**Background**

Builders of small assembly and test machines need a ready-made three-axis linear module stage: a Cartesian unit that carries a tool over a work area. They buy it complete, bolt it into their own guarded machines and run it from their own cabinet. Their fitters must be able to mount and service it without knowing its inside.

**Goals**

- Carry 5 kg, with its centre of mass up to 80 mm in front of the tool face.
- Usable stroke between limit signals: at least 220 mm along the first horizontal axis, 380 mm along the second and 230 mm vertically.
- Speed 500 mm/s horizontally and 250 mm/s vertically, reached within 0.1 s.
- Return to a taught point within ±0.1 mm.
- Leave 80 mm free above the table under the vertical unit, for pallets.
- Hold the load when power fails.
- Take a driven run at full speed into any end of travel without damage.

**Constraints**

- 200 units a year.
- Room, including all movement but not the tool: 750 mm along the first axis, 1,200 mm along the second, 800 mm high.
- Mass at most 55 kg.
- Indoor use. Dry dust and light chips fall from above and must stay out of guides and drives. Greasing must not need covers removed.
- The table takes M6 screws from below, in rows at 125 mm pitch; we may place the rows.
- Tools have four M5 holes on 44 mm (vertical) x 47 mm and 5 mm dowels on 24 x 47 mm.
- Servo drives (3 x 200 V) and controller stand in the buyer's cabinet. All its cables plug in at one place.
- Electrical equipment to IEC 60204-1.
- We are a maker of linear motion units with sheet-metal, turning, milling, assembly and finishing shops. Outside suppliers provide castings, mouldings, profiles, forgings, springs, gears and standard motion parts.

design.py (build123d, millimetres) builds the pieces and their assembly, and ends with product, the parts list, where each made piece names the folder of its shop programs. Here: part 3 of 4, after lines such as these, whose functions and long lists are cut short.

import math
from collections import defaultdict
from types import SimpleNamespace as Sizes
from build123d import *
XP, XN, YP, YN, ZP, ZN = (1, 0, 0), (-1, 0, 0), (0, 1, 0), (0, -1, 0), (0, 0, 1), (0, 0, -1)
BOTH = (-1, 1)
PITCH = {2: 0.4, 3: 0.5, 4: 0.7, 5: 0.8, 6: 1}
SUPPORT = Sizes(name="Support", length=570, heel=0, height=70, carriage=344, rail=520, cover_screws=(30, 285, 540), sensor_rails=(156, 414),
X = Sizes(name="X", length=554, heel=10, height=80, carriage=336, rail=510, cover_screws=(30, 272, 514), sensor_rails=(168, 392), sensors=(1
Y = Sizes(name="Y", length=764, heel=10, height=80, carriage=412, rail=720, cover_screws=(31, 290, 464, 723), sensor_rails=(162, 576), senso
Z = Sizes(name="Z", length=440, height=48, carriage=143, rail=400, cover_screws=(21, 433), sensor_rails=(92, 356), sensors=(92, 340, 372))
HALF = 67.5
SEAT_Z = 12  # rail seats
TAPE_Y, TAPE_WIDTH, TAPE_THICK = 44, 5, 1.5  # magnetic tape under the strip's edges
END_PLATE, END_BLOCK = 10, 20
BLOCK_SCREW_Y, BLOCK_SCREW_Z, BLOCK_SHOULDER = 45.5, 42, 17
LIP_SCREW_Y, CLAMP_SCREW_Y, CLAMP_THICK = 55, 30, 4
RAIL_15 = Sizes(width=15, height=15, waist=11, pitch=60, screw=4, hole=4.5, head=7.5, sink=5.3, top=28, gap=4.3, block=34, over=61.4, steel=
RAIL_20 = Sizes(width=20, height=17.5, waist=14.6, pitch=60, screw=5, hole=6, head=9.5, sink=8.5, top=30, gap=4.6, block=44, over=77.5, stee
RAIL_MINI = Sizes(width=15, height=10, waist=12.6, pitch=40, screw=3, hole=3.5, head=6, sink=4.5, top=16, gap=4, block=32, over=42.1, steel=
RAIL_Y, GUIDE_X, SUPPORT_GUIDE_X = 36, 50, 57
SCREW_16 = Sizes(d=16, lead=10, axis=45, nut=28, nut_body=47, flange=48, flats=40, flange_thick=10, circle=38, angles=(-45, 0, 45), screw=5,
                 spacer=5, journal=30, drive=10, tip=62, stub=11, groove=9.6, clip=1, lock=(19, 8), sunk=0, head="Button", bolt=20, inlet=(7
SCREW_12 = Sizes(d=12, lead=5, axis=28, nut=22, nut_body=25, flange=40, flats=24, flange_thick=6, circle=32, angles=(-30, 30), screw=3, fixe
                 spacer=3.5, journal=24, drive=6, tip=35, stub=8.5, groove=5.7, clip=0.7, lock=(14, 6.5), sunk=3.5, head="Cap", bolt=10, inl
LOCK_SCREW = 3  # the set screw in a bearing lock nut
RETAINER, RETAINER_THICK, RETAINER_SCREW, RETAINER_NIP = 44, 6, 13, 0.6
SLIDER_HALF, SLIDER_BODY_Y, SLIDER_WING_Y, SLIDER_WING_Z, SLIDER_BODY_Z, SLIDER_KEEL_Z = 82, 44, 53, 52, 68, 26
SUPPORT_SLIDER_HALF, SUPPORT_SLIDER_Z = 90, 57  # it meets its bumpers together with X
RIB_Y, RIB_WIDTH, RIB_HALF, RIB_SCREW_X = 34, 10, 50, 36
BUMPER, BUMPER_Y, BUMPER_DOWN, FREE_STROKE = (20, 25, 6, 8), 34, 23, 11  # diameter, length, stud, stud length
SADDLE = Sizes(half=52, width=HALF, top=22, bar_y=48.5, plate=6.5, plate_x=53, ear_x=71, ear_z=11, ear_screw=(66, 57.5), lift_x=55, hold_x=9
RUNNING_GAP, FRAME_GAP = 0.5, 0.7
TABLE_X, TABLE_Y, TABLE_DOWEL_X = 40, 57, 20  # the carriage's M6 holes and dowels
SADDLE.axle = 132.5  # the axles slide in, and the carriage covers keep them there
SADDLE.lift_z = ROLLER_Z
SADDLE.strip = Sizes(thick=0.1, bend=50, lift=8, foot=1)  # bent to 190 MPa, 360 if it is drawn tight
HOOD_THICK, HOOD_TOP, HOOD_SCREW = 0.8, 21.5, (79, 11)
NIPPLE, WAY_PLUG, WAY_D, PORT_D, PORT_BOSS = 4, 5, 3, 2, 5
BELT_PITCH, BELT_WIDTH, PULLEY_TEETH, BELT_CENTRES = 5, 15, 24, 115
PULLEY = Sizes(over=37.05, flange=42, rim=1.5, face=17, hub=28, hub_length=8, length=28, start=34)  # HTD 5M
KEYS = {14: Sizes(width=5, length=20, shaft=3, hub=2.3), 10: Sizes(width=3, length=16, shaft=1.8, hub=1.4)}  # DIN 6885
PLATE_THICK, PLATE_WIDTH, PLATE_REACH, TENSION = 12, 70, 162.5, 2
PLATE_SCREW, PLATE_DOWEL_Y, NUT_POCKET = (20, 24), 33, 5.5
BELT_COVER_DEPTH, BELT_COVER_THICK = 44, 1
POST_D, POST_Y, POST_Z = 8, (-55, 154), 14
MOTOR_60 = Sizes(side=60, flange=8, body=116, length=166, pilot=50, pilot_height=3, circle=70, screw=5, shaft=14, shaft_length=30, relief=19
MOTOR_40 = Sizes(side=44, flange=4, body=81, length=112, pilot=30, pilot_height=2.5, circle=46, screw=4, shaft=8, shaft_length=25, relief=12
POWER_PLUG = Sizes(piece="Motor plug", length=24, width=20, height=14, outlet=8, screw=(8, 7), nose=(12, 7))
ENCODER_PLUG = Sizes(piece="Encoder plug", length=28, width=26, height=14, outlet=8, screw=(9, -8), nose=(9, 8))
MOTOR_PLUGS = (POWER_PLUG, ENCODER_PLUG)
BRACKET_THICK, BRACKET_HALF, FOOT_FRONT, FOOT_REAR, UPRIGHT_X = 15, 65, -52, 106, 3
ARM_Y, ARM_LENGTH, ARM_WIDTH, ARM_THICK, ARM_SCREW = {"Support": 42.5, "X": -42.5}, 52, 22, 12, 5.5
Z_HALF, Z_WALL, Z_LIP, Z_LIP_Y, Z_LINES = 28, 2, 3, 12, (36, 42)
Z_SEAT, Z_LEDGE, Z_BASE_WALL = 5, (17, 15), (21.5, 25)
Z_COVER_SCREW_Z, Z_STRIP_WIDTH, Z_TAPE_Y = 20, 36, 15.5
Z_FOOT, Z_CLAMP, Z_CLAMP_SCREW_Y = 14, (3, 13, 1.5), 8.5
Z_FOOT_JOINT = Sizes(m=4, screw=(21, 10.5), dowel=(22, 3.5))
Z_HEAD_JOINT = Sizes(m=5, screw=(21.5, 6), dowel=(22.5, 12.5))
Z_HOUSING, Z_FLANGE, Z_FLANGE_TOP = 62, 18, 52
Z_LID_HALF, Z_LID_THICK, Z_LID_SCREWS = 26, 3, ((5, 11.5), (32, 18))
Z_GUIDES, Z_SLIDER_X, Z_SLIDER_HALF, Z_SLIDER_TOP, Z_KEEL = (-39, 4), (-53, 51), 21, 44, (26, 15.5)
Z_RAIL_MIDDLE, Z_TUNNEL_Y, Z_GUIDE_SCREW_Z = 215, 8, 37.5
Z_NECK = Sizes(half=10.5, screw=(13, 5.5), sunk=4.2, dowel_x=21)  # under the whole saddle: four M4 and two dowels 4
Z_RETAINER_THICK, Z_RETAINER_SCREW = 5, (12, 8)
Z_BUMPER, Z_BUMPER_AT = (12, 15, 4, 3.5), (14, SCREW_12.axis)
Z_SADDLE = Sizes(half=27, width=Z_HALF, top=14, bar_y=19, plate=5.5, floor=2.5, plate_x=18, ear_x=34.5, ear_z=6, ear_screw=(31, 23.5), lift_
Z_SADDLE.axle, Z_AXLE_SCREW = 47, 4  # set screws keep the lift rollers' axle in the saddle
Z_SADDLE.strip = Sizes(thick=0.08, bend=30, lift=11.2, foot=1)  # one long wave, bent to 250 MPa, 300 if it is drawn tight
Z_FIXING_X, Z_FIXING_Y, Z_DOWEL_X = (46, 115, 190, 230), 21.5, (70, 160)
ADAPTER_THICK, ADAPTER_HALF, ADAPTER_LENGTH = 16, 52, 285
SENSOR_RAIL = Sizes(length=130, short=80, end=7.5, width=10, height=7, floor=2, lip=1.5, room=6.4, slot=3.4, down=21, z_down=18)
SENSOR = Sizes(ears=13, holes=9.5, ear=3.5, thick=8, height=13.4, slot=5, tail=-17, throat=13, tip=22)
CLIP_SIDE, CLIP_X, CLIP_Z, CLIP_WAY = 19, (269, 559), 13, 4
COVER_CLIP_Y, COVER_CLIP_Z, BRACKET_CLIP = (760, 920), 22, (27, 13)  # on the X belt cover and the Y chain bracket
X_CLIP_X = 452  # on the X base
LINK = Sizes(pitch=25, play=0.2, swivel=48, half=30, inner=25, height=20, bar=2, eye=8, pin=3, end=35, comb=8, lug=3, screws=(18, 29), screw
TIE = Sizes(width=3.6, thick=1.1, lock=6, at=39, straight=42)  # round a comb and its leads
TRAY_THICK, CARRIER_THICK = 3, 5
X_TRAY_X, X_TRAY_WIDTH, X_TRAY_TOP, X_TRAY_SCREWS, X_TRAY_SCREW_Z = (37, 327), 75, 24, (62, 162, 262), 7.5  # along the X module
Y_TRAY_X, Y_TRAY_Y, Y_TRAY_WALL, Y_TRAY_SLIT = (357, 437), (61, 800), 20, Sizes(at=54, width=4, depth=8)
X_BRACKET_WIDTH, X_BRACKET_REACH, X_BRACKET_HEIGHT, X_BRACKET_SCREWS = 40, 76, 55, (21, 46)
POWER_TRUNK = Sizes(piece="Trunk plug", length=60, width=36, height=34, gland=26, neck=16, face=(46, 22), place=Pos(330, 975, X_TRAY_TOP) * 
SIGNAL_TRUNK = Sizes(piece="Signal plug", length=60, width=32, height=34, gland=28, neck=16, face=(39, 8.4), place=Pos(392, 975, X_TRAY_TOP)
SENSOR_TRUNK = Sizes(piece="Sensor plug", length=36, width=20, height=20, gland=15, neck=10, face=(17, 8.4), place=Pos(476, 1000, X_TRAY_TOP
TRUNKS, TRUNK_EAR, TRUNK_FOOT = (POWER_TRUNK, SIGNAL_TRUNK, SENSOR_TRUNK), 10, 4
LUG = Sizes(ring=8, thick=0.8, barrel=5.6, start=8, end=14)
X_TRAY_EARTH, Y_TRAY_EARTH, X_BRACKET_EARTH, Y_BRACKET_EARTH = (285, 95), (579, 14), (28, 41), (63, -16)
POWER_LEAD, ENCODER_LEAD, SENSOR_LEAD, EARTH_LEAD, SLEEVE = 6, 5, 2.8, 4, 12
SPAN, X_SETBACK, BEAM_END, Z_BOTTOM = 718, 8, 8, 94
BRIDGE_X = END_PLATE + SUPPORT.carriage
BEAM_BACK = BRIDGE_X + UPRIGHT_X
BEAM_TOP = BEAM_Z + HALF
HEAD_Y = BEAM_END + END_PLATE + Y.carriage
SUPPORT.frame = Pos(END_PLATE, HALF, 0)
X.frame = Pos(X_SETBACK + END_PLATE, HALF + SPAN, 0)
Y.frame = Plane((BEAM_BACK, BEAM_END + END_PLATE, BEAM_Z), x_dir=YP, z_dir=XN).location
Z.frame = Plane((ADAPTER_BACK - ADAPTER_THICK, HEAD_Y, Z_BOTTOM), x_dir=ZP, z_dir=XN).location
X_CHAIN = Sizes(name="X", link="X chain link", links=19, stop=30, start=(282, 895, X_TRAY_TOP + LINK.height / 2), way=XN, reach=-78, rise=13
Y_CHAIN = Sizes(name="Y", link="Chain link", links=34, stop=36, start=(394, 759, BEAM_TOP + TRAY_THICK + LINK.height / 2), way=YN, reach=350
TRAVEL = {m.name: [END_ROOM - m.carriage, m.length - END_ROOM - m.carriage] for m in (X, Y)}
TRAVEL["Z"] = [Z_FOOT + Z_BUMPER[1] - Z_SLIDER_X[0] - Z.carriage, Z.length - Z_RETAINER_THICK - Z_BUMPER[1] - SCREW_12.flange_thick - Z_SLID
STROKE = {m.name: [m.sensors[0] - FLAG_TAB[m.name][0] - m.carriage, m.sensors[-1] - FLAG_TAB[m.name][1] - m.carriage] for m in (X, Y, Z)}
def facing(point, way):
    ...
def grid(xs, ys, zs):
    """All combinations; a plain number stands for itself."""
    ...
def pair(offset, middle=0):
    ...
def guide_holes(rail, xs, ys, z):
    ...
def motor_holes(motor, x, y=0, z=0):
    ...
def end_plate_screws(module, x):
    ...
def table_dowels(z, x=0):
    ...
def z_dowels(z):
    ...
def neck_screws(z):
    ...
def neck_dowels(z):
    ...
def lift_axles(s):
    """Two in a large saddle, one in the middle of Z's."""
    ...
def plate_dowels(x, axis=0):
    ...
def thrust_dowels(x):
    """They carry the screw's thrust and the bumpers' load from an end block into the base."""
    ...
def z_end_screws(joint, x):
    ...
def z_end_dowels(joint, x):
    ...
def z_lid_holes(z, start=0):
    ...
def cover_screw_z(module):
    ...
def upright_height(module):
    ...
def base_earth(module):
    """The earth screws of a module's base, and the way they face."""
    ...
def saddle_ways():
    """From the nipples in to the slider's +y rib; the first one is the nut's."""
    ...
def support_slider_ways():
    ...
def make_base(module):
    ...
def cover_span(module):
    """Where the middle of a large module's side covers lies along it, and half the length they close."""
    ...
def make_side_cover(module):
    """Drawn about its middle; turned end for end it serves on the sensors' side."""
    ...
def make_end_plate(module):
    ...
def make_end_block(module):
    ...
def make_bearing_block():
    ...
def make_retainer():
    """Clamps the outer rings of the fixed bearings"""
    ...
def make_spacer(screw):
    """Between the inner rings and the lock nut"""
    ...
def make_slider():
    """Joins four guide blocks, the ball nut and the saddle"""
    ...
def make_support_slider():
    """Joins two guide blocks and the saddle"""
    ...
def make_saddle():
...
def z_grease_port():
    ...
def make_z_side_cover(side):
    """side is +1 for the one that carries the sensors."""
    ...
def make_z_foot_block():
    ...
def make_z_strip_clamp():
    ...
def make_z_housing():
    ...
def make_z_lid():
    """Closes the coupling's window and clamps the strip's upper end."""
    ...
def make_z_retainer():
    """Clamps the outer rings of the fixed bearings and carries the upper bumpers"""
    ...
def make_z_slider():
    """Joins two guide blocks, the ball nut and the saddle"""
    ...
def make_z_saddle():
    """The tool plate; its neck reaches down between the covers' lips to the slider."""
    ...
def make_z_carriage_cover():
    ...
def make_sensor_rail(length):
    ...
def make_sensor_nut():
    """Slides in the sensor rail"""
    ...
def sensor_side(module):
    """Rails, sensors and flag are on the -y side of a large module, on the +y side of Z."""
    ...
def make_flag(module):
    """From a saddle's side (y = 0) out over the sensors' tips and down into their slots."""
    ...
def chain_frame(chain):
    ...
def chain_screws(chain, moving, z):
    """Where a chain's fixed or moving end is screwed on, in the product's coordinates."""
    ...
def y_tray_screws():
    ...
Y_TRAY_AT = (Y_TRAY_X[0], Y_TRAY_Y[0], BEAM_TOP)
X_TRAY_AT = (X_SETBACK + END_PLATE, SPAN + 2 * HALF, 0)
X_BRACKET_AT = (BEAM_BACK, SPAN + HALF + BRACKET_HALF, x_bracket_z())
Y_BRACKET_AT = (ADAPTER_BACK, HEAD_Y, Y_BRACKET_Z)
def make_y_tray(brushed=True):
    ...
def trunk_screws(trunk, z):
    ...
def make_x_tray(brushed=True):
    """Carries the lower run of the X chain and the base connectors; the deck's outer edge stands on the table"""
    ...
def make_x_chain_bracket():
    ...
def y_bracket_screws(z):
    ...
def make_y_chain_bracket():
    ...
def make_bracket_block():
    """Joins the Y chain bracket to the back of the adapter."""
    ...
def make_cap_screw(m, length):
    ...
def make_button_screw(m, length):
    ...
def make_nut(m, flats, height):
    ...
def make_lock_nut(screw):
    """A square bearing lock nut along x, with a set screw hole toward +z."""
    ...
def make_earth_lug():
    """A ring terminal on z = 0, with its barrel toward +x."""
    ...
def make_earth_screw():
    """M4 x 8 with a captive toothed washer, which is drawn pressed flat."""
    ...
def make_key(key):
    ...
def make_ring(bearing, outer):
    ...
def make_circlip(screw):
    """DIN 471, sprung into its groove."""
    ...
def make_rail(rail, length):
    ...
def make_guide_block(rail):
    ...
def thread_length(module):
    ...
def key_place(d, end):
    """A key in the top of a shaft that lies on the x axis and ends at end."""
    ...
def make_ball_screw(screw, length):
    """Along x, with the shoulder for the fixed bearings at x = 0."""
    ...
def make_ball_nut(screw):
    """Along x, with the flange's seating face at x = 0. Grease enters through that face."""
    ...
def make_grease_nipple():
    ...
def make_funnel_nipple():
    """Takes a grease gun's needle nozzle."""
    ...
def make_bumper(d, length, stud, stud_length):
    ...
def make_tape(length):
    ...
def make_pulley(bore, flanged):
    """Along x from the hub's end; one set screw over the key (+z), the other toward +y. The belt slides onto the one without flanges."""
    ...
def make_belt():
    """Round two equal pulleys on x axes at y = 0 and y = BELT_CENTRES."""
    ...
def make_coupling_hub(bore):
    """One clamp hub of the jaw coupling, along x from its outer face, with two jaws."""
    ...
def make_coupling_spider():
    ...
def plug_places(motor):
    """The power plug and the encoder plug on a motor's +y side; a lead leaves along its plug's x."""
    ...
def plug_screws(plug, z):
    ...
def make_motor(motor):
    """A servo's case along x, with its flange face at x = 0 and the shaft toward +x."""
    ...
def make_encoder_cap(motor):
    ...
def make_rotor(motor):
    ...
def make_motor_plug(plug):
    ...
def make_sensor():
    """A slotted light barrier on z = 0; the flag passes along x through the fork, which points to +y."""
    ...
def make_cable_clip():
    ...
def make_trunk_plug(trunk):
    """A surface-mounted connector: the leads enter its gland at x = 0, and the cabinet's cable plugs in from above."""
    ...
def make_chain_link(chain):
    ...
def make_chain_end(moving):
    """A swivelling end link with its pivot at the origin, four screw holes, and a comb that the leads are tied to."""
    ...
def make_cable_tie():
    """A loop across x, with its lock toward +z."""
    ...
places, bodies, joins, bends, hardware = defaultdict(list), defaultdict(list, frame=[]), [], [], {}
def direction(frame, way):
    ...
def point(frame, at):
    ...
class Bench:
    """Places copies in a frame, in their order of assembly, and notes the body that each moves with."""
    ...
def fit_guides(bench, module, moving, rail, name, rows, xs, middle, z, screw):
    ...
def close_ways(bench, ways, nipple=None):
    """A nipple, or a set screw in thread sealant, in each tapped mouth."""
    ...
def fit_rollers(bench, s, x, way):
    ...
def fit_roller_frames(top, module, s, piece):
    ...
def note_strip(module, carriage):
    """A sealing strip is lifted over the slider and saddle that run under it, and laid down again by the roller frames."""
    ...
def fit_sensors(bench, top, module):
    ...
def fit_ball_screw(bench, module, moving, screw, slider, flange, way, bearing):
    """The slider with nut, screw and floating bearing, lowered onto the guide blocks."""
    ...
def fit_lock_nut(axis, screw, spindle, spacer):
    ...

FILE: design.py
def fit_plugs(motor_bench, motor):
    for plug, place in zip(MOTOR_PLUGS, plug_places(motor)):
        socket = motor_bench.on(place=place)
        socket.put(plug.piece, ZP, 10)
        socket.screws("Cap", 2, 12, plug_screws(plug, 8), ZP)


def drive_frame(module):
    """On the screw's axis at the motor plate; the motor lies beside X and on top of Y."""
    return Pos(module.length, 0, SCREW_16.axis) * Rot(180 * (module is Y), 0, 0)


def fit_pulley(bench, piece, bore, place, way):
    bench.put(piece, way, 35, place)
    hub, middle = bench.on(place=place), PULLEY.hub_length / 2
    hub.screws("Set", 5, 5, [(middle, 0, bore / 2 - KEYS[bore].shaft + KEYS[bore].width + 5)], ZP)
    hub.screws("Set", 5, 5, [(middle, bore / 2 + 5, 0)], YP)


def fit_belt_drive(bench, module):
    name, screw, motor = module.name, SCREW_16, MOTOR_60
    drive, teeth = bench.on(place=drive_frame(module)), PULLEY.start - END_BLOCK
    plate = drive.aside()
    plate.put("Motor plate", XP, 20)
    plate.put("Cover post", XP, 20, *(facing(p, XP) for p in grid(PLATE_THICK, POST_Y, pair(POST_Z))))
    plate.screws("Cap", 4, 16, grid(4.4, POST_Y, pair(POST_Z)), XN)
    servo = plate.aside(place=Pos(0, BELT_CENTRES, 0))
    servo.unit([("Servo motor", Location(), None), ("Servo encoder", Location(), None), ("Servo rotor", Location(), f"{name} rotor")], XN, 40)
    servo.on(f"{name} rotor").put("Motor key", ZP, 10, key_place(motor.shaft, motor.shaft_length - 2))
    fit_pulley(servo.on(f"{name} rotor"), "Motor pulley", motor.shaft, Pos(teeth - PULLEY.hub_length, 0, 0), XP)
    fit_plugs(servo, motor)
    plate.fit(f"{name} motor with pulley", servo, XN, 45)
    plate.put("Motor nut", XP, 45, *(Plane(p, x_dir=YP, z_dir=XP).location for p in motor_holes(motor, PLATE_THICK - NUT_POCKET, BELT_CENTRES)))
    plate.screws("Cap", 5, 20, motor_holes(motor, -motor.flange, BELT_CENTRES), XN, motor.length)
    drive.fit(f"{name} motor plate with motor", plate, XP, 55)
    drive.screws("Cap", 5, 16, grid(PLATE_THICK - 5.4, pair(PLATE_SCREW[0]), pair(PLATE_SCREW[1])), XP, 30)
    shaft = bench.on(f"{name} screw", Pos(module.length - END_BLOCK, 0, screw.axis))
    shaft.put("Screw key", ZP, 10, key_place(screw.drive, screw.tip))
    fit_pulley(shaft, "Screw pulley", screw.drive, Pos(PULLEY.start + PULLEY.length, 0, 0) * Rot(0, 0, 180), XP)
    drive.put("Timing belt", None, "threaded", Pos(teeth + PULLEY.rim + PULLEY.face / 2, 0, 0))
    drive.put("Belt cover", XP, 55, Pos(PLATE_THICK, 0, 0))
    drive.screws("Button", 4, 8, grid(PLATE_THICK + BELT_COVER_DEPTH, POST_Y, pair(POST_Z)), XP)


def build_module(bench, module, moving):
    """The support rail, X or Y."""
    name, length, height, middle = module.name, module.length, module.height, module.length / 2
    ends, bumpers = pair(middle - END_BLOCK / 2, middle), height - BUMPER_DOWN
    carriage, before = bench.on(moving, Pos(module.carriage, 0, 0)), len(bodies[moving])
    bench.put(f"{name} base", ZP, 50)
    if module is SUPPORT:
        fit_guides(bench, module, moving, RAIL_20, "Support guide block", (0,), pair(SUPPORT_GUIDE_X), middle, SEAT_Z, 20)
        plugged = carriage.aside()
        plugged.put("Support slider", ZP, 50)
        close_ways(plugged, support_slider_ways())
        carriage.fit("Support slider with plugs", plugged, ZP, 50)
        carriage.screws("Cap", 5, 20, guide_holes(RAIL_20, pair(SUPPORT_GUIDE_X), (0,), SUPPORT_SLIDER_Z), ZP)
        bench.put("Support end block", ZP, 50, Location(), Pos(length, 0, 0) * Rot(0, 0, 180))
    else:
        fit_guides(bench, module, moving, RAIL_15, f"{name} guide block", pair(RAIL_Y), pair(GUIDE_X), middle, SEAT_Z, 20)
        fit_ball_screw(bench, module, moving, SCREW_16, "Slider", -SLIDER_HALF, XN, "6000")
        carriage.screws("Cap", 4, 16, guide_holes(RAIL_15, pair(GUIDE_X), pair(RAIL_Y), SLIDER_WING_Z), ZP, 20)
        idle, = bench.put("End block", XN, 30)
        fixed = bench.aside(place=Pos(length - END_BLOCK, 0, 0))
        housing, = fixed.put("Bearing block", XP, 30)
        axis = fixed.on(place=Pos(0, 0, SCREW_16.axis))
        for x in (SCREW_16.fixed[2], 0):
            axis.bearing("7001", x, XN, 30, f"{name} screw")
        axis.put("Bearing retainer", XN, 10)
        axis.screws("Countersunk", 4, 12, grid(-RETAINER_THICK, pair(RETAINER_SCREW), pair(RETAINER_SCREW)), XN)
        axis.pins(5, 12, plate_dowels(END_BLOCK), XP, 7, housing)
        bench.fit(f"{name} bearing block with bearings", fixed, XP, 80)
        fit_lock_nut(bench.on(place=Pos(length - END_BLOCK, 0, SCREW_16.axis)), SCREW_16, f"{name} screw", "Bearing spacer")
        for x, into in zip(ends, (idle, housing)):
            bench.pins(5, 20, thrust_dowels(x), ZN, 10, into)
    bench.screws("Cap", 6, 40, grid(ends, pair(BLOCK_SCREW_Y), BLOCK_SCREW_Z), ZP, 35)
    for x, way in ((END_BLOCK, XP), (length - END_BLOCK, XN)):
        bench.put("Bumper", way, 10, *(facing(p, way) for p in grid(x, pair(BUMPER_Y), bumpers)))
    for side, turn in ((1, 0), (-1, 180)):
        wall = bench.on(place=Pos(cover_span(module)[0], 0, height) * Rot(0, 0, turn))
        cover, = wall.put(f"{name} side cover", YP, 35)
        joins.append([*wall.put(f"{name} magnetic tape", ZP, 10, Pos(side * module.heel / 2, TAPE_Y, 0)), cover, "glue"])  # under the strip
        bench.screws("Countersunk", 3, 8, grid(module.cover_screws, side * HALF, cover_screw_z(module)), (0, side, 0))
    bench.screws("Countersunk", 4, 12, grid((ends[0] - module.heel, ends[1]), pair(LIP_SCREW_Y), height), ZP)
    bench.put(f"{name} end plate", XN, 10, Pos(-module.heel, 0, 0))
    bench.screws("Cap", 4, 16, end_plate_screws(module, 4.4 - END_PLATE - module.heel), XN)
    if module is SUPPORT:
        bench.put("Support end plate", XP, 10, Pos(length, 0, 0) * Rot(0, 0, 180))
        bench.screws("Cap", 4, 16, end_plate_screws(module, length + END_PLATE - 4.4), XP)
    s, top = SADDLE, carriage.on(place=Pos(0, 0, height))
    slider = "Support slider" if module is SUPPORT else "Slider"
    top.pins(5, 12, grid(0, pair(RIB_Y), RUNNING_GAP), ZP, 7, f"{slider}-{len(places[slider])}")
    saddle = top.aside()
    table, = saddle.put("Saddle", ZP, 30)
    for x in lift_axles(s):
        fit_rollers(saddle, s, x, ZP)
    unused = 1 if module is SUPPORT else 0  # the support has no nut
    close_ways(saddle, saddle_ways()[:unused])
    close_ways(saddle, saddle_ways()[unused:], "Grease nipple")
    top.fit(f"{name} saddle with rollers", saddle, ZP, 20)
    top.screws("Countersunk", 5, 16, grid(pair(RIB_SCREW_X), pair(RIB_Y), s.plate), ZP, 15)
    bench.put(f"{name} sealing strip", ZP, 40, Pos(0, 0, height))
    bench.put("Strip clamp", ZP, 10, *(Pos(x, 0, height + s.strip.thick) for x in ends))
    bench.screws("Countersunk", 4, 12, grid(ends, pair(CLAMP_SCREW_Y), height + s.strip.thick + CLAMP_THICK), ZP)
    fit_roller_frames(top, module, s, "Roller frame")
    note_strip(module, bodies[moving][before:])
    top.screws("Cap", 3, 12, grid(pair(s.ear_screw[0]), pair(s.ear_screw[1]), s.frame_z - 3.5), ZP)
    top.pins(5, 12, table_dowels(s.top), ZP, 7, table)
    top.put("Carriage cover", ZP, 30, Location(), Rot(0, 0, 180))
    for side in BOTH:
        top.screws("Button", 4, 10, grid(pair(HOOD_SCREW[0]), side * HALF, HOOD_SCREW[1]), (0, side, 0))
    if module is not SUPPORT:
        fit_sensors(bench, top, module)
        fit_belt_drive(bench, module)


Z_MOTOR_PLACE = Plane((Z.length + Z_HOUSING, 0, SCREW_12.axis), x_dir=XN, z_dir=YN).location


def build_z(bench):
    moving, spindle, screw, s = "Z carriage", "Z screw", SCREW_12, Z_SADDLE
    carriage = bench.on(moving, Pos(Z.carriage, 0, 0))
    base, = bench.put("Z base", ZP, 30)
    bench.pins(3, 10, z_dowels(0), ZN, 6, base)
    for joint, x, way in ((Z_FOOT_JOINT, Z_FOOT, XN), (Z_HEAD_JOINT, Z.length, XP)):
        bench.pins(3, 10, z_end_dowels(joint, x), way, 6, base)
    fit_guides(bench, Z, moving, RAIL_MINI, "Z guide block", (0,), Z_GUIDES, Z_RAIL_MIDDLE, Z_SEAT, 10)
    fit_ball_screw(bench, Z, moving, screw, "Z slider", Z_SLIDER_X[1], XP, "626")
    carriage.screws("Cap", 3, 20, guide_holes(RAIL_MINI, Z_GUIDES, (0,), Z_GUIDE_SCREW_Z), ZP)
    bench.put("Z foot block", XN, 20)
    bench.screws("Cap", Z_FOOT_JOINT.m, 20, z_end_screws(Z_FOOT_JOINT, 4.4), XN)
    housing = bench.aside(place=Pos(Z.length, 0, 0))
    housing.put("Z motor housing", XP, 30)
    for x in (screw.fixed[2], 0):
        housing.on(place=Pos(0, 0, screw.axis)).bearing("708", x, XN, 25, spindle)
    housing.put("Z bearing retainer", XN, 10)
    housing.screws("Countersunk", 3, 10, grid(-Z_RETAINER_THICK, pair(Z_RETAINER_SCREW[0]), pair(Z_RETAINER_SCREW[1], screw.axis)), XN)
    bench.fit("Z housing with bearings", housing, XP, 50)
    bench.screws("Cap", Z_HEAD_JOINT.m, 40, z_end_screws(Z_HEAD_JOINT, Z.length + 30), XP, 30)
    for x, way in ((Z_FOOT, XP), (Z.length - Z_RETAINER_THICK, XN)):
        bench.put("Z bumper", way, 8, *(facing(p, way) for p in grid(x, pair(Z_BUMPER_AT[0]), Z_BUMPER_AT[1])))
    axis = bench.on(spindle, Pos(Z.length, 0, screw.axis))
    fit_lock_nut(axis, screw, spindle, "Z bearing spacer")
    start = screw.tip - 10
    joins.append([*axis.put("Coupling screw hub", XP, 45, Pos(start, 0, 0)), "Z ball screw-1", "clamp"])
    axis.screws("Cap", 3, 12, [(start + 5, 8, 4)], ZP, 15)
    axis.put("Coupling spider", XP, 35, Pos(start + 15, 0, 0))
    servo = bench.aside(place=Z_MOTOR_PLACE)
    servo.unit([("Z servo motor", Location(), None), ("Z servo encoder", Location(), None), ("Z servo rotor", Location(), spindle)], XN, 40)
    hub = servo.on(spindle, Pos(Z_HOUSING - start - 30, 0, 0))
    joins.append([*hub.put("Coupling motor hub", XP, 30), "Z servo rotor-1", "clamp"])
    hub.screws("Cap", 3, 12, [(5, 8, 4)], ZP)
    fit_plugs(servo, MOTOR_40)
    bench.fit("Z motor with hub", servo, XP, 35)
    bench.on(place=Z_MOTOR_PLACE).screws("Cap", 4, 12, motor_holes(MOTOR_40, -MOTOR_40.flange), XN, MOTOR_40.length)
    for side, piece in ((-1, "Z plain side cover"), (1, "Z sensor side cover")):
        cover, = bench.put(piece, (0, side, 0), 25)
        joins.append([*bench.put("Z magnetic tape", ZP, 10, Pos(Z.length / 2, side * Z_TAPE_Y, Z.height)), cover, "glue"])
        bench.screws("Button", 3, 6, grid(Z.cover_screws, side * Z_HALF, Z_COVER_SCREW_Z), (0, side, 0))
    bench.screws("Set", NIPPLE, NIPPLE, z_grease_port(), YP)
    top = carriage.on(place=Pos(0, 0, Z.height))
    top.pins(4, 10, neck_dowels(Z_SLIDER_TOP - Z.height), ZP, 5, "Z slider-1")
    saddle = top.aside()
    saddle.put("Z saddle", ZP, 20)
    for x in lift_axles(s):
        fit_rollers(saddle, s, x, ZP)
    top.fit("Z saddle with rollers", saddle, ZP, 20)
    bends.extend(["Z sealing strip-1", copy] for copy in top.screws("Cap", 4, 12, neck_screws(s.plate - Z_NECK.sunk), ZP))
    face = Z.height + s.strip.thick
    bench.put("Z sealing strip", ZP, 25, Pos(0, 0, Z.height))
    bench.put("Z strip clamp", ZP, 10, Pos(0, 0, face))
    bench.screws("Button", 3, 6, grid(sum(Z_CLAMP[:2]) / 2, pair(Z_CLAMP_SCREW_Y), face + Z_CLAMP[2]), ZP)
    bench.put("Z coupling lid", ZP, 10, Pos(Z.length, 0, Z.height))
    bench.screws("Countersunk", 3, 8, z_lid_holes(Z.height + Z_LID_THICK, Z.length), ZP)
    fit_roller_frames(top, Z, s, "Z roller frame")
    note_strip(Z, bodies[moving])
    top.put("Z carriage cover", ZP, 10, Pos(0, 0, s.frame_z))
    top.screws("Button", 3, 10, grid(pair(s.ear_screw[0]), pair(s.ear_screw[1]), s.frame_z + HOOD_THICK), ZP)


def build_bracket(bench, module):
    foot = bench.on(place=Pos(BRIDGE_X, module.frame.position.Y, BEAM_TOP - upright_height(module)))
    gusset, arm, _ = upright_screws(module, UPRIGHT_X)
    bracket = foot.aside()
    sole, = bracket.put("Bracket foot", ZP, 20)
    bracket.pins(5, 20, upright_dowels(0), ZP, BRACKET_THICK, sole)
    upright, = bracket.put(f"{module.name} upright", ZP, 20)
    bracket.pins(5, 12, beam_dowels(module), XN, 7, upright)
    bracket.screws("Cap", 6, 20, foot_screws(6.5 - BRACKET_THICK)[0], ZN)
    bracket.put(f"{module.name} gusset", XP, 100)
    bracket.screws("Cap", 6, 20, foot_screws(6.5 - BRACKET_THICK)[1], ZN)
    bracket.on(place=Pos(6.5, 0, 0)).screws("Cap", 6, 20, gusset, XN)
    foot.fit(f"{module.name} bracket", bracket, ZP, 20)
    foot.screws("Cap", 6, 20, grid(pair(TABLE_X), pair(TABLE_Y), -6.5), ZP, upright_height(module))
    foot.put("Tray arm", XP, 20, Pos(0, ARM_Y[module.name], upright_height(module)))
    foot.on(place=Pos(4.4, 0, 0)).screws("Cap", 4, 20, arm, XN)


def chain_pose(chain, travel=0):
    """Each link's pivot (along, up) and heading, and the moving end's, when the axis stands at travel."""
    start, total = chain.links / 2, 180
    for _ in range(300):
        pose, along, up = [], 0, 0
        for k in range(chain.links):
            heading = min(max((k - start) * chain.stop, 0), total)
            pose.append((along, up, heading))
            along, up = along + LINK.pitch * math.cos(math.radians(heading)), up + LINK.pitch * math.sin(math.radians(heading))
        start += 0.4 * (chain.reach - travel - along) / LINK.pitch
        total += 0.5 * math.degrees((up - chain.rise) / LINK.pitch / max(chain.links - start - 180 / chain.stop, 2))
    return [*pose, (along, up, 180)]


def chain_bodies(chain):
    """The body of each link and of the moving end: links that never leave the tray stay with it."""
    fixed, moving = ("frame", "bridge") if chain is X_CHAIN else ("bridge", "Y carriage")
    lifted = chain_pose(chain, TRAVEL[chain.name][1])[:-1]
    return [*(f"{chain.name} chain link {k + 1}" if heading else fixed for k, (_, _, heading) in enumerate(lifted)), moving]


def link_places(chain):
    return [chain_frame(chain) * Pos(along, 0, up) * Rot(0, -heading, 0) for along, up, heading in chain_pose(chain)]

def build_chain(bench, chain):
    """The links snap into each other, from the tray round to the bracket."""
    lug = chain.start[2] - LINK.height / 2 + LINK.lug
    links = [*bench.put("Chain fixed end", ZP, 25, chain_frame(chain))]
    bench.screws("Button", 3, 6, chain_screws(chain, False, lug), ZP)
    for piece, place, body in zip([chain.link] * chain.links + ["Chain moving end"], link_places(chain), chain_bodies(chain)):
        links += bench.on(body).put(piece, None, "opened", place)
        if body == bench.body:
            joins.append([links[-1], links[-2], "linked"])
    bench.on(body).screws("Button", 3, 6, chain_screws(chain, True, lug + chain.rise + LINK.height - 2 * LINK.lug), ZN)
    for end, holder, place in ((links[0], bench, chain_frame(chain) * Pos(-TIE.at, 0, 0)), (links[-1], bench.on(body), place * Pos(TIE.at, 0, 0))):
        joins.append([*holder.put("Cable tie", None, "tied", place), end, "tie"])


def lug_places(frame, points, way, barrel):
    return [frame * Plane(p, x_dir=barrel, z_dir=way).location for p in points]


EARTH_LUGS = {
    "X base": lug_places(X.frame, *base_earth(X), ZP),
    "Y base": lug_places(Y.frame, *base_earth(Y), YP),
    "Z base": lug_places(Z.frame, *base_earth(Z), XN),
    "X chain tray": lug_places(Pos(X_TRAY_AT), [(*X_TRAY_EARTH, X_TRAY_TOP)], ZP, XP),
    "Y chain tray": lug_places(Pos(Y_TRAY_AT), [(Y_TRAY_X[1] - Y_TRAY_X[0], *Y_TRAY_EARTH)], XP, ZN),
    "X chain bracket": lug_places(Pos(X_BRACKET_AT), [(X_BRACKET_EARTH[0], CARRIER_THICK, X_BRACKET_EARTH[1])], YP, XP),
    "Y chain bracket": lug_places(Pos(Y_BRACKET_AT), [(*Y_BRACKET_EARTH, CARRIER_THICK)], ZP, XN),
}
COVER_FACE = X.frame.position.X + X.length + PLATE_THICK + BELT_COVER_DEPTH


def fit_earth(bench, *pieces):
    for place in (place for piece in pieces for place in EARTH_LUGS[piece]):
        bench.on(place=place).put("Earth lug", ZP, 10)
        bench.on(place=place).put("Earth screw", ZP, 18, Pos(0, 0, LUG.thick))


def fit_clips(bench, onto, points, way, along):
    joins.extend([clip, onto, "glue"] for clip in bench.put("Cable clip", way, 10, *(Plane(p, x_dir=along, z_dir=way).location for p in points)))


def build_gantry():
    table = Bench(Location(), "frame")
    bridge, head = table.on("bridge"), table.on("Y carriage")
    for module in (X, SUPPORT):
        built = table.aside(place=module.frame)
        build_module(built, module, "bridge")
        table.fit(f"{module.name} module", built, ZP, 50)
        build_bracket(bridge, module)
    fit_earth(table, "X base")
    table.put("X chain tray", YP, 20, Pos(X_TRAY_AT))
    table.on(place=Pos(X_TRAY_AT)).screws("Button", 4, 10, grid(X_TRAY_SCREWS, TRAY_THICK, X_TRAY_SCREW_Z), YP)
    for trunk in TRUNKS:
        table.put(trunk.piece, ZP, 20, trunk.place)
        table.on(place=trunk.place).screws("Button", 4, 8, trunk_screws(trunk, TRUNK_FOOT), ZP)
    fit_earth(table, "X chain tray")
    fit_clips(table.on(place=X.frame), "X base-1", [(X_CLIP_X, -HALF, CLIP_Z)], YN, XP)
    fit_clips(table, "Belt cover-1", grid(COVER_FACE, COVER_CLIP_Y, COVER_CLIP_Z), XP, YP)
    beam = bridge.aside(place=Y.frame)
    build_module(beam, Y, "Y carriage")
    fit_clips(beam, "Y base-1", grid(CLIP_X, -HALF, CLIP_Z), YN, XP)
    table.fit("Y module", beam, XN, 80)
    for module in (X, SUPPORT):
        upright = bridge.on(place=Pos(BRIDGE_X, module.frame.position.Y, BEAM_TOP - upright_height(module)))
        upright.screws("Cap", 6, 25, upright_screws(module, UPRIGHT_X + BRACKET_THICK)[2], XP)
    column, lift = head.aside(place=Z.frame), head.aside(place=Z.frame)
    column.put("Adapter", ZN, 20)
    Bench(Pos(Y_BRACKET_AT), column.body, column.steps).put("Chain bracket block", XP, 10)
    column.screws("Cap", 4, 16, riser_screws(-7), ZP)
    build_z(lift)
    column.fit("Z module", lift, ZP, 20)
    column.screws("Cap", 4, 16, grid(Z_FIXING_X, pair(Z_FIXING_Y), 7 - ADAPTER_THICK), ZN)
    table.fit("Z module on its adapter", column, XN, 40)
    mounted = head.on(place=Z.frame)
    mounted.screws("Cap", 6, 20, adapter_screws(-6.5), ZP, Z.height)
    fit_sensors(mounted, mounted.on("Z carriage", Pos(Z.carriage, 0, Z.height)), Z)
    bridge.put("Y chain tray", ZP, 20, Pos(Y_TRAY_AT))
    bridge.screws("Countersunk", 3, 10, y_tray_screws(), ZP)
    bridge.put("X chain bracket", YP, 20, Pos(X_BRACKET_AT))
    bridge.on(place=Pos(X_BRACKET_AT)).screws("Button", 4, 12, grid(BRACKET_THICK / 2, CARRIER_THICK, X_BRACKET_SCREWS), YP)
    fit_earth(bridge, "Y base", "Y chain tray", "X chain bracket")
    head.put("Y chain bracket", ZP, 10, Pos(Y_BRACKET_AT))
    head.on(place=Pos(Y_BRACKET_AT)).screws("Button", 4, 12, y_bracket_screws(CARRIER_THICK), ZP)
    fit_earth(head, "Z base", "Y chain bracket")
    fit_clips(head.on(place=Pos(Y_BRACKET_AT)), "Y chain bracket-1", [(*BRACKET_CLIP, CARRIER_THICK)], ZP, XP)
    build_chain(table, X_CHAIN)
    build_chain(bridge, Y_CHAIN)
    return table.steps


# ---------------------------------------------------------------- cables

def run(body, *corners):
    """Points with their directions along a lead that rounds these corners as widely as it can."""
    spots = [Vector(*c) for c in corners]
    legs = [b - a for a, b in zip(spots, spots[1:])]
    slant = [0, *(math.tan(math.radians(a.get_angle(b)) / 2) + 1e-6 for a, b in zip(legs, legs[1:])), 0]
    radius = [leg.length / (a + b) for leg, a, b in zip(legs, slant, slant[1:])]
    reach = [0, *(s * min(a, b) for s, a, b in zip(slant[1:], radius, radius[1:])), 0]
    through = []
    for start, leg, a, b in zip(spots, legs, reach, reach[1:]):
        for along in (a, leg.length - b) if leg.length - a - b > 3 else (leg.length - b if a else 0,):
            through.append([body, [round(v, 2) for v in start + leg.normalized() * along], [round(v, 4) for v in leg.normalized()]])
    return through


def through_chain(chain, lane):
    """From the moving end to the fixed one; lane is the offset from the chain's middle, along x or y."""
    across = -lane if chain is X_CHAIN else lane
    links = list(zip(chain_bodies(chain), link_places(chain)))[-2::-1]
    return [[body, point(place, (LINK.pitch / 2, across, 0)), direction(place, XN)] for body, place in links]


def gland(trunk, across, up):
    """Where a lead enters a base connector."""
    return point(trunk.place, (0, across, trunk.height / 2 + up))


def down_x_chain(corners, lane, mouth, loop):
    """From these corners on the bridge through the X chain, and behind the X motor to a gland."""
    x, y, z = X_CHAIN.start[0], X_CHAIN.start[1] + lane, X_CHAIN.start[2]
    top, turn = z + X_CHAIN.rise, 378 - lane
    return [*run("bridge", *corners, (loop, y, top + 44), (loop, y, top), (x - X_CHAIN.reach + TIE.straight, y, top)), *through_chain(X_CHAIN, lane),
            *run("frame", (x + TIE.straight, y, z), (turn, y, z), (mouth[0], mouth[1] - 10, mouth[2]), mouth)]


def down_y_chain(corners, lane, *rest):
    """From these corners on the Y carriage through the Y chain, and on down the X chain."""
    x, y, z = Y_CHAIN.start[0] + lane, *Y_CHAIN.start[1:]
    top = z + Y_CHAIN.rise
    return [*run("Y carriage", *corners, (350, 492 + lane, top + 6), (x, 492 + lane, top), (x, y - Y_CHAIN.reach + TIE.straight, top)), *through_chain(Y_CHAIN, lane),
            *down_x_chain([(x, y + TIE.straight, z), (x, y + 64, z)], *rest)]


def outlet(motor_frame, motor, k):
    return point(motor_frame * plug_places(motor)[k], (MOTOR_PLUGS[k].length / 2 - 4, 0, MOTOR_PLUGS[k].outlet))


def sensor_tail(module, k):
    s = sensor_side(module)
    return point(module.frame, (module.sensors[k], s.side * (s.half + SENSOR_RAIL.height + SENSOR.height / 2), module.height - s.down + SENSOR.tail))


def from_lug(piece, k=0, straight=20):
    """The first two corners of an earth lead."""
    return [point(EARTH_LUGS[piece][k], (LUG.end - 2 + x, 0, (LUG.barrel + LUG.thick) / 2)) for x in (0, straight)]


def to_lug(*lug):
    return from_lug(*lug)[::-1]


def earth_leads():
    """From the power connector to the bases of X, Y and Z, and from each base to the trays and brackets beside it."""
    x, y, z = Y_CHAIN.start[0] - 15, *Y_CHAIN.start[1:]
    top = z + Y_CHAIN.rise
    upper = [*run("Y carriage", *from_lug("Z base", 1, 14), (300, 468, 386), (345, 476, top + 6), (x, 476, top), (x, y - Y_CHAIN.reach + TIE.straight, top)), *through_chain(Y_CHAIN, -15),
             *run("bridge", (x, y + TIE.straight, z), (x, y + 70, z), (440, y + 70, 228), (440, 745, 222), *to_lug("Y base", 1))]
    x, y, z = X_CHAIN.start[0], X_CHAIN.start[1] - 22.5, X_CHAIN.start[2]
    top = z + X_CHAIN.rise
    lower = [*run("bridge", *from_lug("Y base", 3, 26), (456, 760, 200), (456, y, top), (x - X_CHAIN.reach + TIE.straight, y, top)), *through_chain(X_CHAIN, -22.5),
             *run("frame", (x + TIE.straight, y, z), (345, y, z), *to_lug("X base", 2, 16))]
    x, y, z = mouth = gland(POWER_TRUNK, 4.5, 4.5)
    short = [run("frame", *from_lug("X base", 1, 30), (x, y - 40, z), mouth),
             run("frame", *from_lug("X base", 0, 24), (355, 925, 43), *to_lug("X chain tray", 0, 40)),
             run("bridge", *from_lug("Y base", 0), *to_lug("Y chain tray", 0, 53)),
             run("bridge", *from_lug("Y base", 2), (446, 750, 212), *to_lug("X chain bracket", 0, 49)),
             run("Y carriage", *from_lug("Z base", 0, 16), *to_lug("Y chain bracket", 0, 10))]
    return [(EARTH_LEAD, through) for through in (upper, lower, *short)]


def z_motor_way(y):
    """Behind the Z module down to the chain bracket."""
    return [(252, y, 610), (255, y, 470), (288, y, 396), (335, y + 10, 386)]


def harness():
    leads = earth_leads()
    x_motor, y_motor = (m.frame * drive_frame(m) * Pos(0, BELT_CENTRES, 0) for m in (X, Y))
    for k, d, mouth in ((0, POWER_LEAD, gland(POWER_TRUNK, -4.5, 4.5)), (1, ENCODER_LEAD, gland(SIGNAL_TRUNK, 6, 6))):
        x, y, z = start = outlet(x_motor, MOTOR_60, k)
        top = z + 46 - 10 * k
        leads.append((d, run("frame", start, (x, y, top), (mouth[0], y, top), (mouth[0], y, mouth[2]), mouth)))
    for k, d, lane, mouth in ((0, POWER_LEAD, 20.5, gland(POWER_TRUNK, 4.5, -4.5)), (1, ENCODER_LEAD, 9, gland(SIGNAL_TRUNK, 6, 0))):
        x, y, z = start = outlet(y_motor, MOTOR_60, k)
        leads.append((d, down_x_chain([start, (x + 24 + 6 * k, y, z), (356 + 7 * k, 720, 348), (400 + 7 * k, 770, 308), (425 + 7 * k, 815, 268)], lane, mouth, 446 + 6 * k)))
    power, encoder = (outlet(Z.frame * Z_MOTOR_PLACE, MOTOR_40, k) for k in (0, 1))
    near, far = pair(ENCODER_LEAD / 2, HEAD_Y + ENCODER_LEAD / 2)
    leads.append((ENCODER_LEAD, down_y_chain([power, (*power[:2], 636), *z_motor_way(near)], 14, 14.5, gland(POWER_TRUNK, -4.5, -4.5), 440)))
    leads.append((ENCODER_LEAD, down_y_chain([encoder, (encoder[0], 464, encoder[2]), (259, 446, 650), *z_motor_way(far)], 7, 3.5, gland(SIGNAL_TRUNK, 6, -6), 440)))
    leads.append((SLEEVE, run("Y carriage", *z_motor_way((near + far) / 2))))  # a braided sleeve round both
    for k in range(3):
        side = 3 * (k - 1)
        x, y, z = start = sensor_tail(Z, k)
        clip_x, clip_y, clip_z = point(Pos(Y_BRACKET_AT), (BRACKET_CLIP[0], BRACKET_CLIP[1] - side, CARRIER_THICK + CLIP_WAY))
        rise = [(x + 10, y, z), (x + 10, y - 4, clip_z + 2)] if k == 0 else [(x + 14 + 4 * k, y, z)]
        clipped = [(clip_x + along, clip_y, clip_z) for along in pair(18)]
        leads.append((SENSOR_LEAD, down_y_chain([start, *rise, *clipped, (325, 470 - side, clip_z)], 4 * k - 10, 3.5 * k - 9, gland(SIGNAL_TRUNK, 0, 2 * side), 434)))
        x, y, z = start = sensor_tail(Y, k)
        lane, level, gap = BEAM_BACK - CLIP_Z - 4 * k, BEAM_TOP + CLIP_WAY, BEAM_BACK - 5 - side
        entry = [(lane, y, z), (lane, y + 60, level)] if k == 0 else [(x + 16, y, z), (lane, y + 50, level)]
        along = [(lane, 700, level), (gap, 760, level), (gap, 876 + side, level), (400, 879 + side, level - 6)]
        leads.append((SENSOR_LEAD, down_x_chain([start, *entry, *along], side - 15.5, gland(SIGNAL_TRUNK, -6, 2 * side), 428)))
        x, y, z = start = sensor_tail(X, k)
        foot, end, level, mouth = SPAN - CLIP_WAY, COVER_FACE + CLIP_WAY, COVER_CLIP_Z + side, gland(SENSOR_TRUNK, 0, side)
        round_cover = [(end - 16, foot - 5, level), (end, foot - 5, level), (end, mouth[1] - 22, level), (end - 22, mouth[1], level), (end - 100, *mouth[1:])]
        leads.append((SENSOR_LEAD, run("frame", start, (x, y, z - 6), (x, foot, CLIP_Z + side), (520, foot, CLIP_Z + side), *round_cover, mouth)))
    return [{"d": d, "finish": "black rubber", "through": through} for d, through in leads]


# ---------------------------------------------------------------- motion

def chain_angles(chain, travel):
    """How far each hinge of a chain is bent when its axis stands at travel."""
    headings = [heading for _, _, heading in chain_pose(chain, travel)]
    return {f"{chain.name} chain {k + 1}": headings[k] - headings[k - 1] for k, body in enumerate(chain_bodies(chain)) if "link" in body}


def chain_joints(chain):
    names, spots, bent = chain_bodies(chain), link_places(chain), chain_angles(chain, 0)
    axis = direction(chain_frame(chain), YN)
    hinges = [{"name": name, "type": "hinge", "on": names[k - 1], "moves": names[k], "at": point(spots[k], (0, 0, 0)), "axis": axis, "range": [-bent[name], chain.stop - bent[name]], "limp": True}
              for k in range(chain.links) if (name := f"{chain.name} chain {k + 1}") in bent]
    return hinges, {"between": names[-2:], "at": point(spots[-1], (0, 0, 0)), "axis": axis}


def axis_joints(module, on, moves):
    screw, name, along = SCREW_12 if module is Z else SCREW_16, module.name, direction(module.frame, XP)
    joints = [{"name": name, "type": "slide", "on": on, "moves": moves, "at": point(module.frame, (module.carriage, 0, screw.axis)), "axis": along, "range": TRAVEL[name]},
              {"name": f"{name} screw", "type": "hinge", "on": on, "moves": f"{name} screw", "at": point(module.frame, (module.length, 0, screw.axis)), "axis": along}]
    if module is not Z:
        joints.append({"name": f"{name} rotor", "type": "hinge", "on": on, "moves": f"{name} rotor", "at": point(module.frame * drive_frame(module), (0, BELT_CENTRES, 0)), "axis": along})
    return joints


def traverse(start, end, seconds):
    """An eased move of X, Y and Z together, in short steps so that the chains roll with it."""
    count, steps = round(seconds * 12), []
    drawn = {**chain_angles(X_CHAIN, 0), **chain_angles(Y_CHAIN, 0)}
    for k in range(1, count + 1):
        share = (1 - math.cos(math.pi * k / count)) / 2
        x, y, z = (a + (b - a) * share for a, b in zip(start, end))
        bent = {**chain_angles(X_CHAIN, x), **chain_angles(Y_CHAIN, y)}
        steps.append({"move": {"X": x, "Y": y, "Z": z, **{name: bent[name] - drawn[name] for name in bent}}, "seconds": seconds / count, "steady": True})
    return steps


def pick_and_place():
    """From corner to corner, just inside the limit sensors."""
    (x0, x1), (y0, y1), (down, _) = ((low + 5, high - 5) for low, high in STROKE.values())
    home, pick, place = (0, 0, 0), (x0, y0, 110), (x1, y1, 180)
    return [*traverse(home, pick, 1), {"move": {"Z": down}, "seconds": 1}, {"move": {"Z": pick[2]}, "seconds": 1},
            *traverse(pick, place, 1.5), {"move": {"Z": down}, "seconds": 1.4}, *traverse((*place[:2], down), home, 0.75)]


def made(material, finish, *names, **more):
    return {name: {"folder": name.lower().replace(" ", "_"), "material": material, "finish": finish, **more} for name in names}


def bought(name, material, finish, grams, *threads, **more):
    return {"bought": name, "material": material, "finish": finish, "grams": grams, **({"threads": list(threads)} if threads else {}), **more}


def thread(male, d, start, way, length, pitch=None):
    return {"male": male, "d": d, "pitch": pitch or PITCH[d], "from": list(start), "to": list(Vector(*start) + Vector(*way) * length)}


def guide_entries(module, rail, size, rating, per_metre, grams):
    name = f"profile rail and carriage {size}, standard, {module.rail} long, {rating} kN"
    return {f"{module.name} rail": bought(name, "bearing steel", "ground steel", round(per_metre * module.rail)),
            f"{module.name} guide block": bought(name, "bearing steel", "ground steel", grams, *(thread(False, rail.screw, p, ZN, rail.deep) for p in guide_holes(rail, (0,), (0,), rail.top)))}


def ball_screw_entries(module, screw, rating, per_metre, grams):
    length, lock = thread_length(module), 2 * screw.fixed[2] + 2
    name = f"ball screw and nut {screw.d} x {screw.lead}, thread {length} long, {rating} kN"
    return {f"{module.name} ball screw": bought(name, "bearing steel", "bright steel", round(per_metre * length), thread(True, screw.d, (0, 0, 0), XN, length, screw.lead),
                                                thread(True, screw.fixed[0], (lock, 0, 0), XP, screw.journal - lock, 1)),
            f"{module.name} ball nut": bought(name, "bearing steel", "grey steel", grams, thread(False, screw.d, (-screw.flange_thick, 0, 0), XP, screw.flange_thick + screw.nut_body, screw.lead))}


def servo_entries(prefix, motor, name, finish, grams):
    sockets = [[thread(False, 2, point(place, p), YN, 5) for p in plug_screws(plug, 0)] for plug, place in zip(MOTOR_PLUGS, plug_places(motor))]
    return {f"{prefix} motor": bought(name, "aluminium", finish, grams[0], *sockets[0]), f"{prefix} encoder": bought(name, "aluminium", BLACK, grams[1], *sockets[1]),
            f"{prefix} rotor": bought(name, "steel", "bright steel", grams[2])}


def lock_nut_entry(screw, grams):
    m, (flats, height) = screw.fixed[0], screw.lock
    return bought(f"square spindle lock nut M{m} x 1, {flats} x {height}, with a brass pad under its set screw", "steel C45", "blackened steel", grams,
                  thread(False, m, (0, 0, 0), XP, height, 1), thread(False, LOCK_SCREW, (height / 2, 0, m / 2), ZP, (flats - m) / 2))


def pulley_entry(bore, flanges):
    middle, over_key = PULLEY.hub_length / 2, bore / 2 + KEYS[bore].hub
    return bought(f"timing pulley HTD 5M, 24 teeth, 15 mm belt, {flanges}, bore {bore}, keyway", "aluminium 6061", "aluminium", 58,
                  thread(False, 5, (middle, 0, over_key), ZP, PULLEY.hub / 2 - over_key), thread(False, 5, (middle, bore / 2, 0), YP, (PULLEY.hub - bore) / 2))


YELLOW, BLACK, STEEL = "#cdb63c anodised aluminium", "#26262a paint", "stainless steel"
COUPLING = "clamp jaw coupling 25 x 30, bores 6 and 8, 5 N m"

if __name__ == "__main__":
    order = build_gantry()

    def copies(name, piece):
        return [place * piece for place in places[name]]

    assembly = Compound(children=[
        *copies("X base", make_base(X)),  # X base
        *copies("X rail", make_rail(RAIL_15, X.rail)),  # X rail
        *copies("X guide block", make_guide_block(RAIL_15)),  # X guide block
        *copies("Slider", make_slider()),  # Slider
        *copies("X ball nut", make_ball_nut(SCREW_16)),  # X ball nut
        *copies("X ball screw", make_ball_screw(SCREW_16, thread_length(X))),  # X ball screw
        *copies("Grease nipple", make_grease_nipple()),  # Grease nipple
        *copies("Z grease nipple", make_funnel_nipple()),  # Z grease nipple
        *copies("Bearing 6000 outer ring", make_ring(SCREW_16.floating, True)),  # Bearing 6000 outer ring
        *copies("Bearing 6000 inner ring", make_ring(SCREW_16.floating, False)),  # Bearing 6000 inner ring
        *copies("Circlip 10", make_circlip(SCREW_16)),  # Circlip 10
        *copies("End block", make_end_block(X)),  # End block
        *copies("Bearing block", make_bearing_block()),  # Bearing block
        *copies("Bearing 7001 outer ring", make_ring(SCREW_16.fixed, True)),  # Bearing 7001 outer ring
        *copies("Bearing 7001 inner ring", make_ring(SCREW_16.fixed, False)),  # Bearing 7001 inner ring
        *copies("Bearing retainer", make_retainer()),  # Bearing retainer
        *copies("Bearing spacer", make_spacer(SCREW_16)),  # Bearing spacer
        *copies("Lock nut M12", make_lock_nut(SCREW_16)),  # Lock nut M12
        *copies("Bumper", make_bumper(*BUMPER)),  # Bumper
        *copies("X side cover", make_side_cover(X)),  # X side cover
        *copies("X magnetic tape", make_tape(X.length)),  # X magnetic tape
        *copies("X end plate", make_end_plate(X)),  # X end plate
        *copies("Saddle", make_saddle()),  # Saddle
        *copies("Strip roller", make_roller()),  # Strip roller
        *copies("Roller axle", make_roller_axle(SADDLE)),  # Roller axle
        *copies("Z roller axle", make_roller_axle(Z_SADDLE)),  # Z roller axle
        *copies("X sealing strip", make_strip(X)),  # X sealing strip
        *copies("Strip clamp", make_strip_clamp()),  # Strip clamp
        *copies("Roller frame", make_roller_frame(SADDLE)),  # Roller frame
        *copies("Carriage cover", make_carriage_cover()),  # Carriage cover
        *copies("Sensor rail", make_sensor_rail(SENSOR_RAIL.length)),  # Sensor rail
        *copies("Sensor nut", make_sensor_nut()),  # Sensor nut
        *copies("Photo sensor", make_sensor()),  # Photo sensor
        *copies("Sensor flag", make_flag(X)),  # Sensor flag
        *copies("Y sensor flag", make_flag(Y)),  # Y sensor flag
        *copies("Motor plate", make_motor_plate()),  # Motor plate
        *copies("Cover post", make_cover_post()),  # Cover post
        *copies("Servo motor", make_motor(MOTOR_60)),  # Servo motor
        *copies("Servo encoder", make_encoder_cap(MOTOR_60)),  # Servo encoder
        *copies("Servo rotor", make_rotor(MOTOR_60)),  # Servo rotor
        *copies("Motor key", make_key(KEYS[MOTOR_60.shaft])),  # Motor key
        *copies("Motor pulley", make_pulley(MOTOR_60.shaft, True)),  # Motor pulley
        *copies("Motor plug", make_motor_plug(POWER_PLUG)),  # Motor plug
        *copies("Encoder plug", make_motor_plug(ENCODER_PLUG)),  # Encoder plug
        *copies("Motor nut", make_nut(5, 8, 4.7)),  # Motor nut
        *copies("Screw key", make_key(KEYS[SCREW_16.drive])),  # Screw key
        *copies("Screw pulley", make_pulley(SCREW_16.drive, False)),  # Screw pulley
        *copies("Timing belt", make_belt()),  # Timing belt
        *copies("Belt cover", make_belt_cover()),  # Belt cover
        *copies("Bracket foot", make_bracket_foot()),  # Bracket foot
        *copies("X upright", make_upright(X)),  # X upright
        *copies("X gusset", make_gusset(X)),  # X gusset
        *copies("Tray arm", make_tray_arm()),  # Tray arm
        *copies("Support base", make_base(SUPPORT)),  # Support base
        *copies("Support rail", make_rail(RAIL_20, SUPPORT.rail)),  # Support rail
        *copies("Support guide block", make_guide_block(RAIL_20)),  # Support guide block
        *copies("Support slider", make_support_slider()),  # Support slider
        *copies("Support end block", make_end_block(SUPPORT)),  # Support end block
        *copies("Support side cover", make_side_cover(SUPPORT)),  # Support side cover
        *copies("Support magnetic tape", make_tape(SUPPORT.length)),  # Support magnetic tape
        *copies("Support end plate", make_end_plate(SUPPORT)),  # Support end plate
        *copies("Support sealing strip", make_strip(SUPPORT)),  # Support sealing strip
        *copies("Support upright", make_upright(SUPPORT)),  # Support upright
        *copies("Support gusset", make_gusset(SUPPORT)),  # Support gusset
        *copies("X chain tray", make_x_tray()),  # X chain tray
        *copies("Y base", make_base(Y)),  # Y base
        *copies("Y rail", make_rail(RAIL_15, Y.rail)),  # Y rail
        *copies("Y guide block", make_guide_block(RAIL_15)),  # Y guide block
        *copies("Y ball nut", make_ball_nut(SCREW_16)),  # Y ball nut
        *copies("Y ball screw", make_ball_screw(SCREW_16, thread_length(Y))),  # Y ball screw
        *copies("Y side cover", make_side_cover(Y)),  # Y side cover
        *copies("Y magnetic tape", make_tape(Y.length)),  # Y magnetic tape
        *copies("Y end plate", make_end_plate(Y)),  # Y end plate
        *copies("Y sealing strip", make_strip(Y)),  # Y sealing strip
        *copies("Cable clip", make_cable_clip()),  # Cable clip
        *copies("Adapter", make_adapter()),  # Adapter
        *copies("Chain bracket block", make_bracket_block()),  # Chain bracket block
        *copies("Z base", make_z_base()),  # Z base
        *copies("Z rail", make_rail(RAIL_MINI, Z.rail)),  # Z rail
        *copies("Z guide block", make_guide_block(RAIL_MINI)),  # Z guide block
        *copies("Z slider", make_z_slider()),  # Z slider
        *copies("Z ball nut", make_ball_nut(SCREW_12)),  # Z ball nut
        *copies("Z ball screw", make_ball_screw(SCREW_12, thread_length(Z))),  # Z ball screw
        *copies("Bearing 626 outer ring", make_ring(SCREW_12.floating, True)),  # Bearing 626 outer ring
        *copies("Bearing 626 inner ring", make_ring(SCREW_12.floating, False)),  # Bearing 626 inner ring
        *copies("Circlip 6", make_circlip(SCREW_12)),  # Circlip 6
        *copies("Z foot block", make_z_foot_block()),  # Z foot block
        *copies("Z motor housing", make_z_housing()),  # Z motor housing
        *copies("Bearing 708 outer ring", make_ring(SCREW_12.fixed, True)),  # Bearing 708 outer ring
        *copies("Bearing 708 inner ring", make_ring(SCREW_12.fixed, False)),  # Bearing 708 inner ring
        *copies("Z bearing retainer", make_z_retainer()),  # Z bearing retainer
        *copies("Z bumper", make_bumper(*Z_BUMPER)),  # Z bumper
        *copies("Z bearing spacer", make_spacer(SCREW_12)),  # Z bearing spacer
        *copies("Lock nut M8", make_lock_nut(SCREW_12)),  # Lock nut M8
        *copies("Coupling screw hub", make_coupling_hub(SCREW_12.drive)),  # Coupling screw hub
        *copies("Coupling spider", make_coupling_spider()),  # Coupling spider
        *copies("Z servo motor", make_motor(MOTOR_40)),  # Z servo motor
        *copies("Z servo encoder", make_encoder_cap(MOTOR_40)),  # Z servo encoder
        *copies("Z servo rotor", make_rotor(MOTOR_40)),  # Z servo rotor
        *copies("Coupling motor hub", make_coupling_hub(MOTOR_40.shaft)),  # Coupling motor hub
        *copies("Z plain side cover", make_z_side_cover(-1)),  # Z plain side cover
        *copies("Z magnetic tape", make_tape(Z.length)),  # Z magnetic tape
        *copies("Z sensor side cover", make_z_side_cover(1)),  # Z sensor side cover
        *copies("Z saddle", make_z_saddle()),  # Z saddle
        *copies("Z sealing strip", make_strip(Z)),  # Z sealing strip
        *copies("Z strip clamp", make_z_strip_clamp()),  # Z strip clamp
        *copies("Z coupling lid", make_z_lid()),  # Z coupling lid
        *copies("Z roller frame", make_roller_frame(Z_SADDLE)),  # Z roller frame
        *copies("Z carriage cover", make_z_carriage_cover()),  # Z carriage cover
        *copies("Z sensor rail", make_sensor_rail(SENSOR_RAIL.short)),  # Z sensor rail
        *copies("Z sensor flag", make_flag(Z)),  # Z sensor flag
        *copies("Y chain tray", make_y_tray()),  # Y chain tray
        *copies("X chain bracket", make_x_chain_bracket()),  # X chain bracket
        *copies("Y chain bracket", make_y_chain_bracket()),  # Y chain bracket
        *copies("Chain fixed end", make_chain_end(False)),  # Chain fixed end
        *copies("X chain link", make_chain_link(X_CHAIN)),  # X chain link
        *copies("Chain link", make_chain_link(Y_CHAIN)),  # Chain link
        *copies("Chain moving end", make_chain_end(True)),  # Chain moving end
        *copies("Trunk plug", make_trunk_plug(POWER_TRUNK)),  # Trunk plug
        *copies("Signal plug", make_trunk_plug(SIGNAL_TRUNK)),  # Signal plug
        *copies("Sensor plug", make_trunk_plug(SENSOR_TRUNK)),  # Sensor plug
        *copies("Cable tie", make_cable_tie()),  # Cable tie
        *copies("Earth lug", make_earth_lug()),  # Earth lug
        *copies("Earth screw", make_earth_screw()),  # Earth screw
        *copies("Button screw M3x10", make_button_screw(3, 10)),  # Button screw M3x10
        *copies("Button screw M3x6", make_button_screw(3, 6)),  # Button screw M3x6
        *copies("Button screw M3x8", make_button_screw(3, 8)),  # Button screw M3x8
        *copies("Button screw M4x10", make_button_screw(4, 10)),  # Button screw M4x10
        *copies("Button screw M4x12", make_button_screw(4, 12)),  # Button screw M4x12
        *copies("Button screw M4x8", make_button_screw(4, 8)),  # Button screw M4x8
        *copies("Button screw M5x20", make_button_screw(5, 20)),  # Button screw M5x20
        *copies("Cap screw M2x12", make_cap_screw(2, 12)),  # Cap screw M2x12
        *copies("Cap screw M3x10", make_cap_screw(3, 10)),  # Cap screw M3x10
        *copies("Cap screw M3x12", make_cap_screw(3, 12)),  # Cap screw M3x12
        *copies("Cap screw M3x20", make_cap_screw(3, 20)),  # Cap screw M3x20
        *copies("Cap screw M4x12", make_cap_screw(4, 12)),  # Cap screw M4x12
        *copies("Cap screw M4x16", make_cap_screw(4, 16)),  # Cap screw M4x16
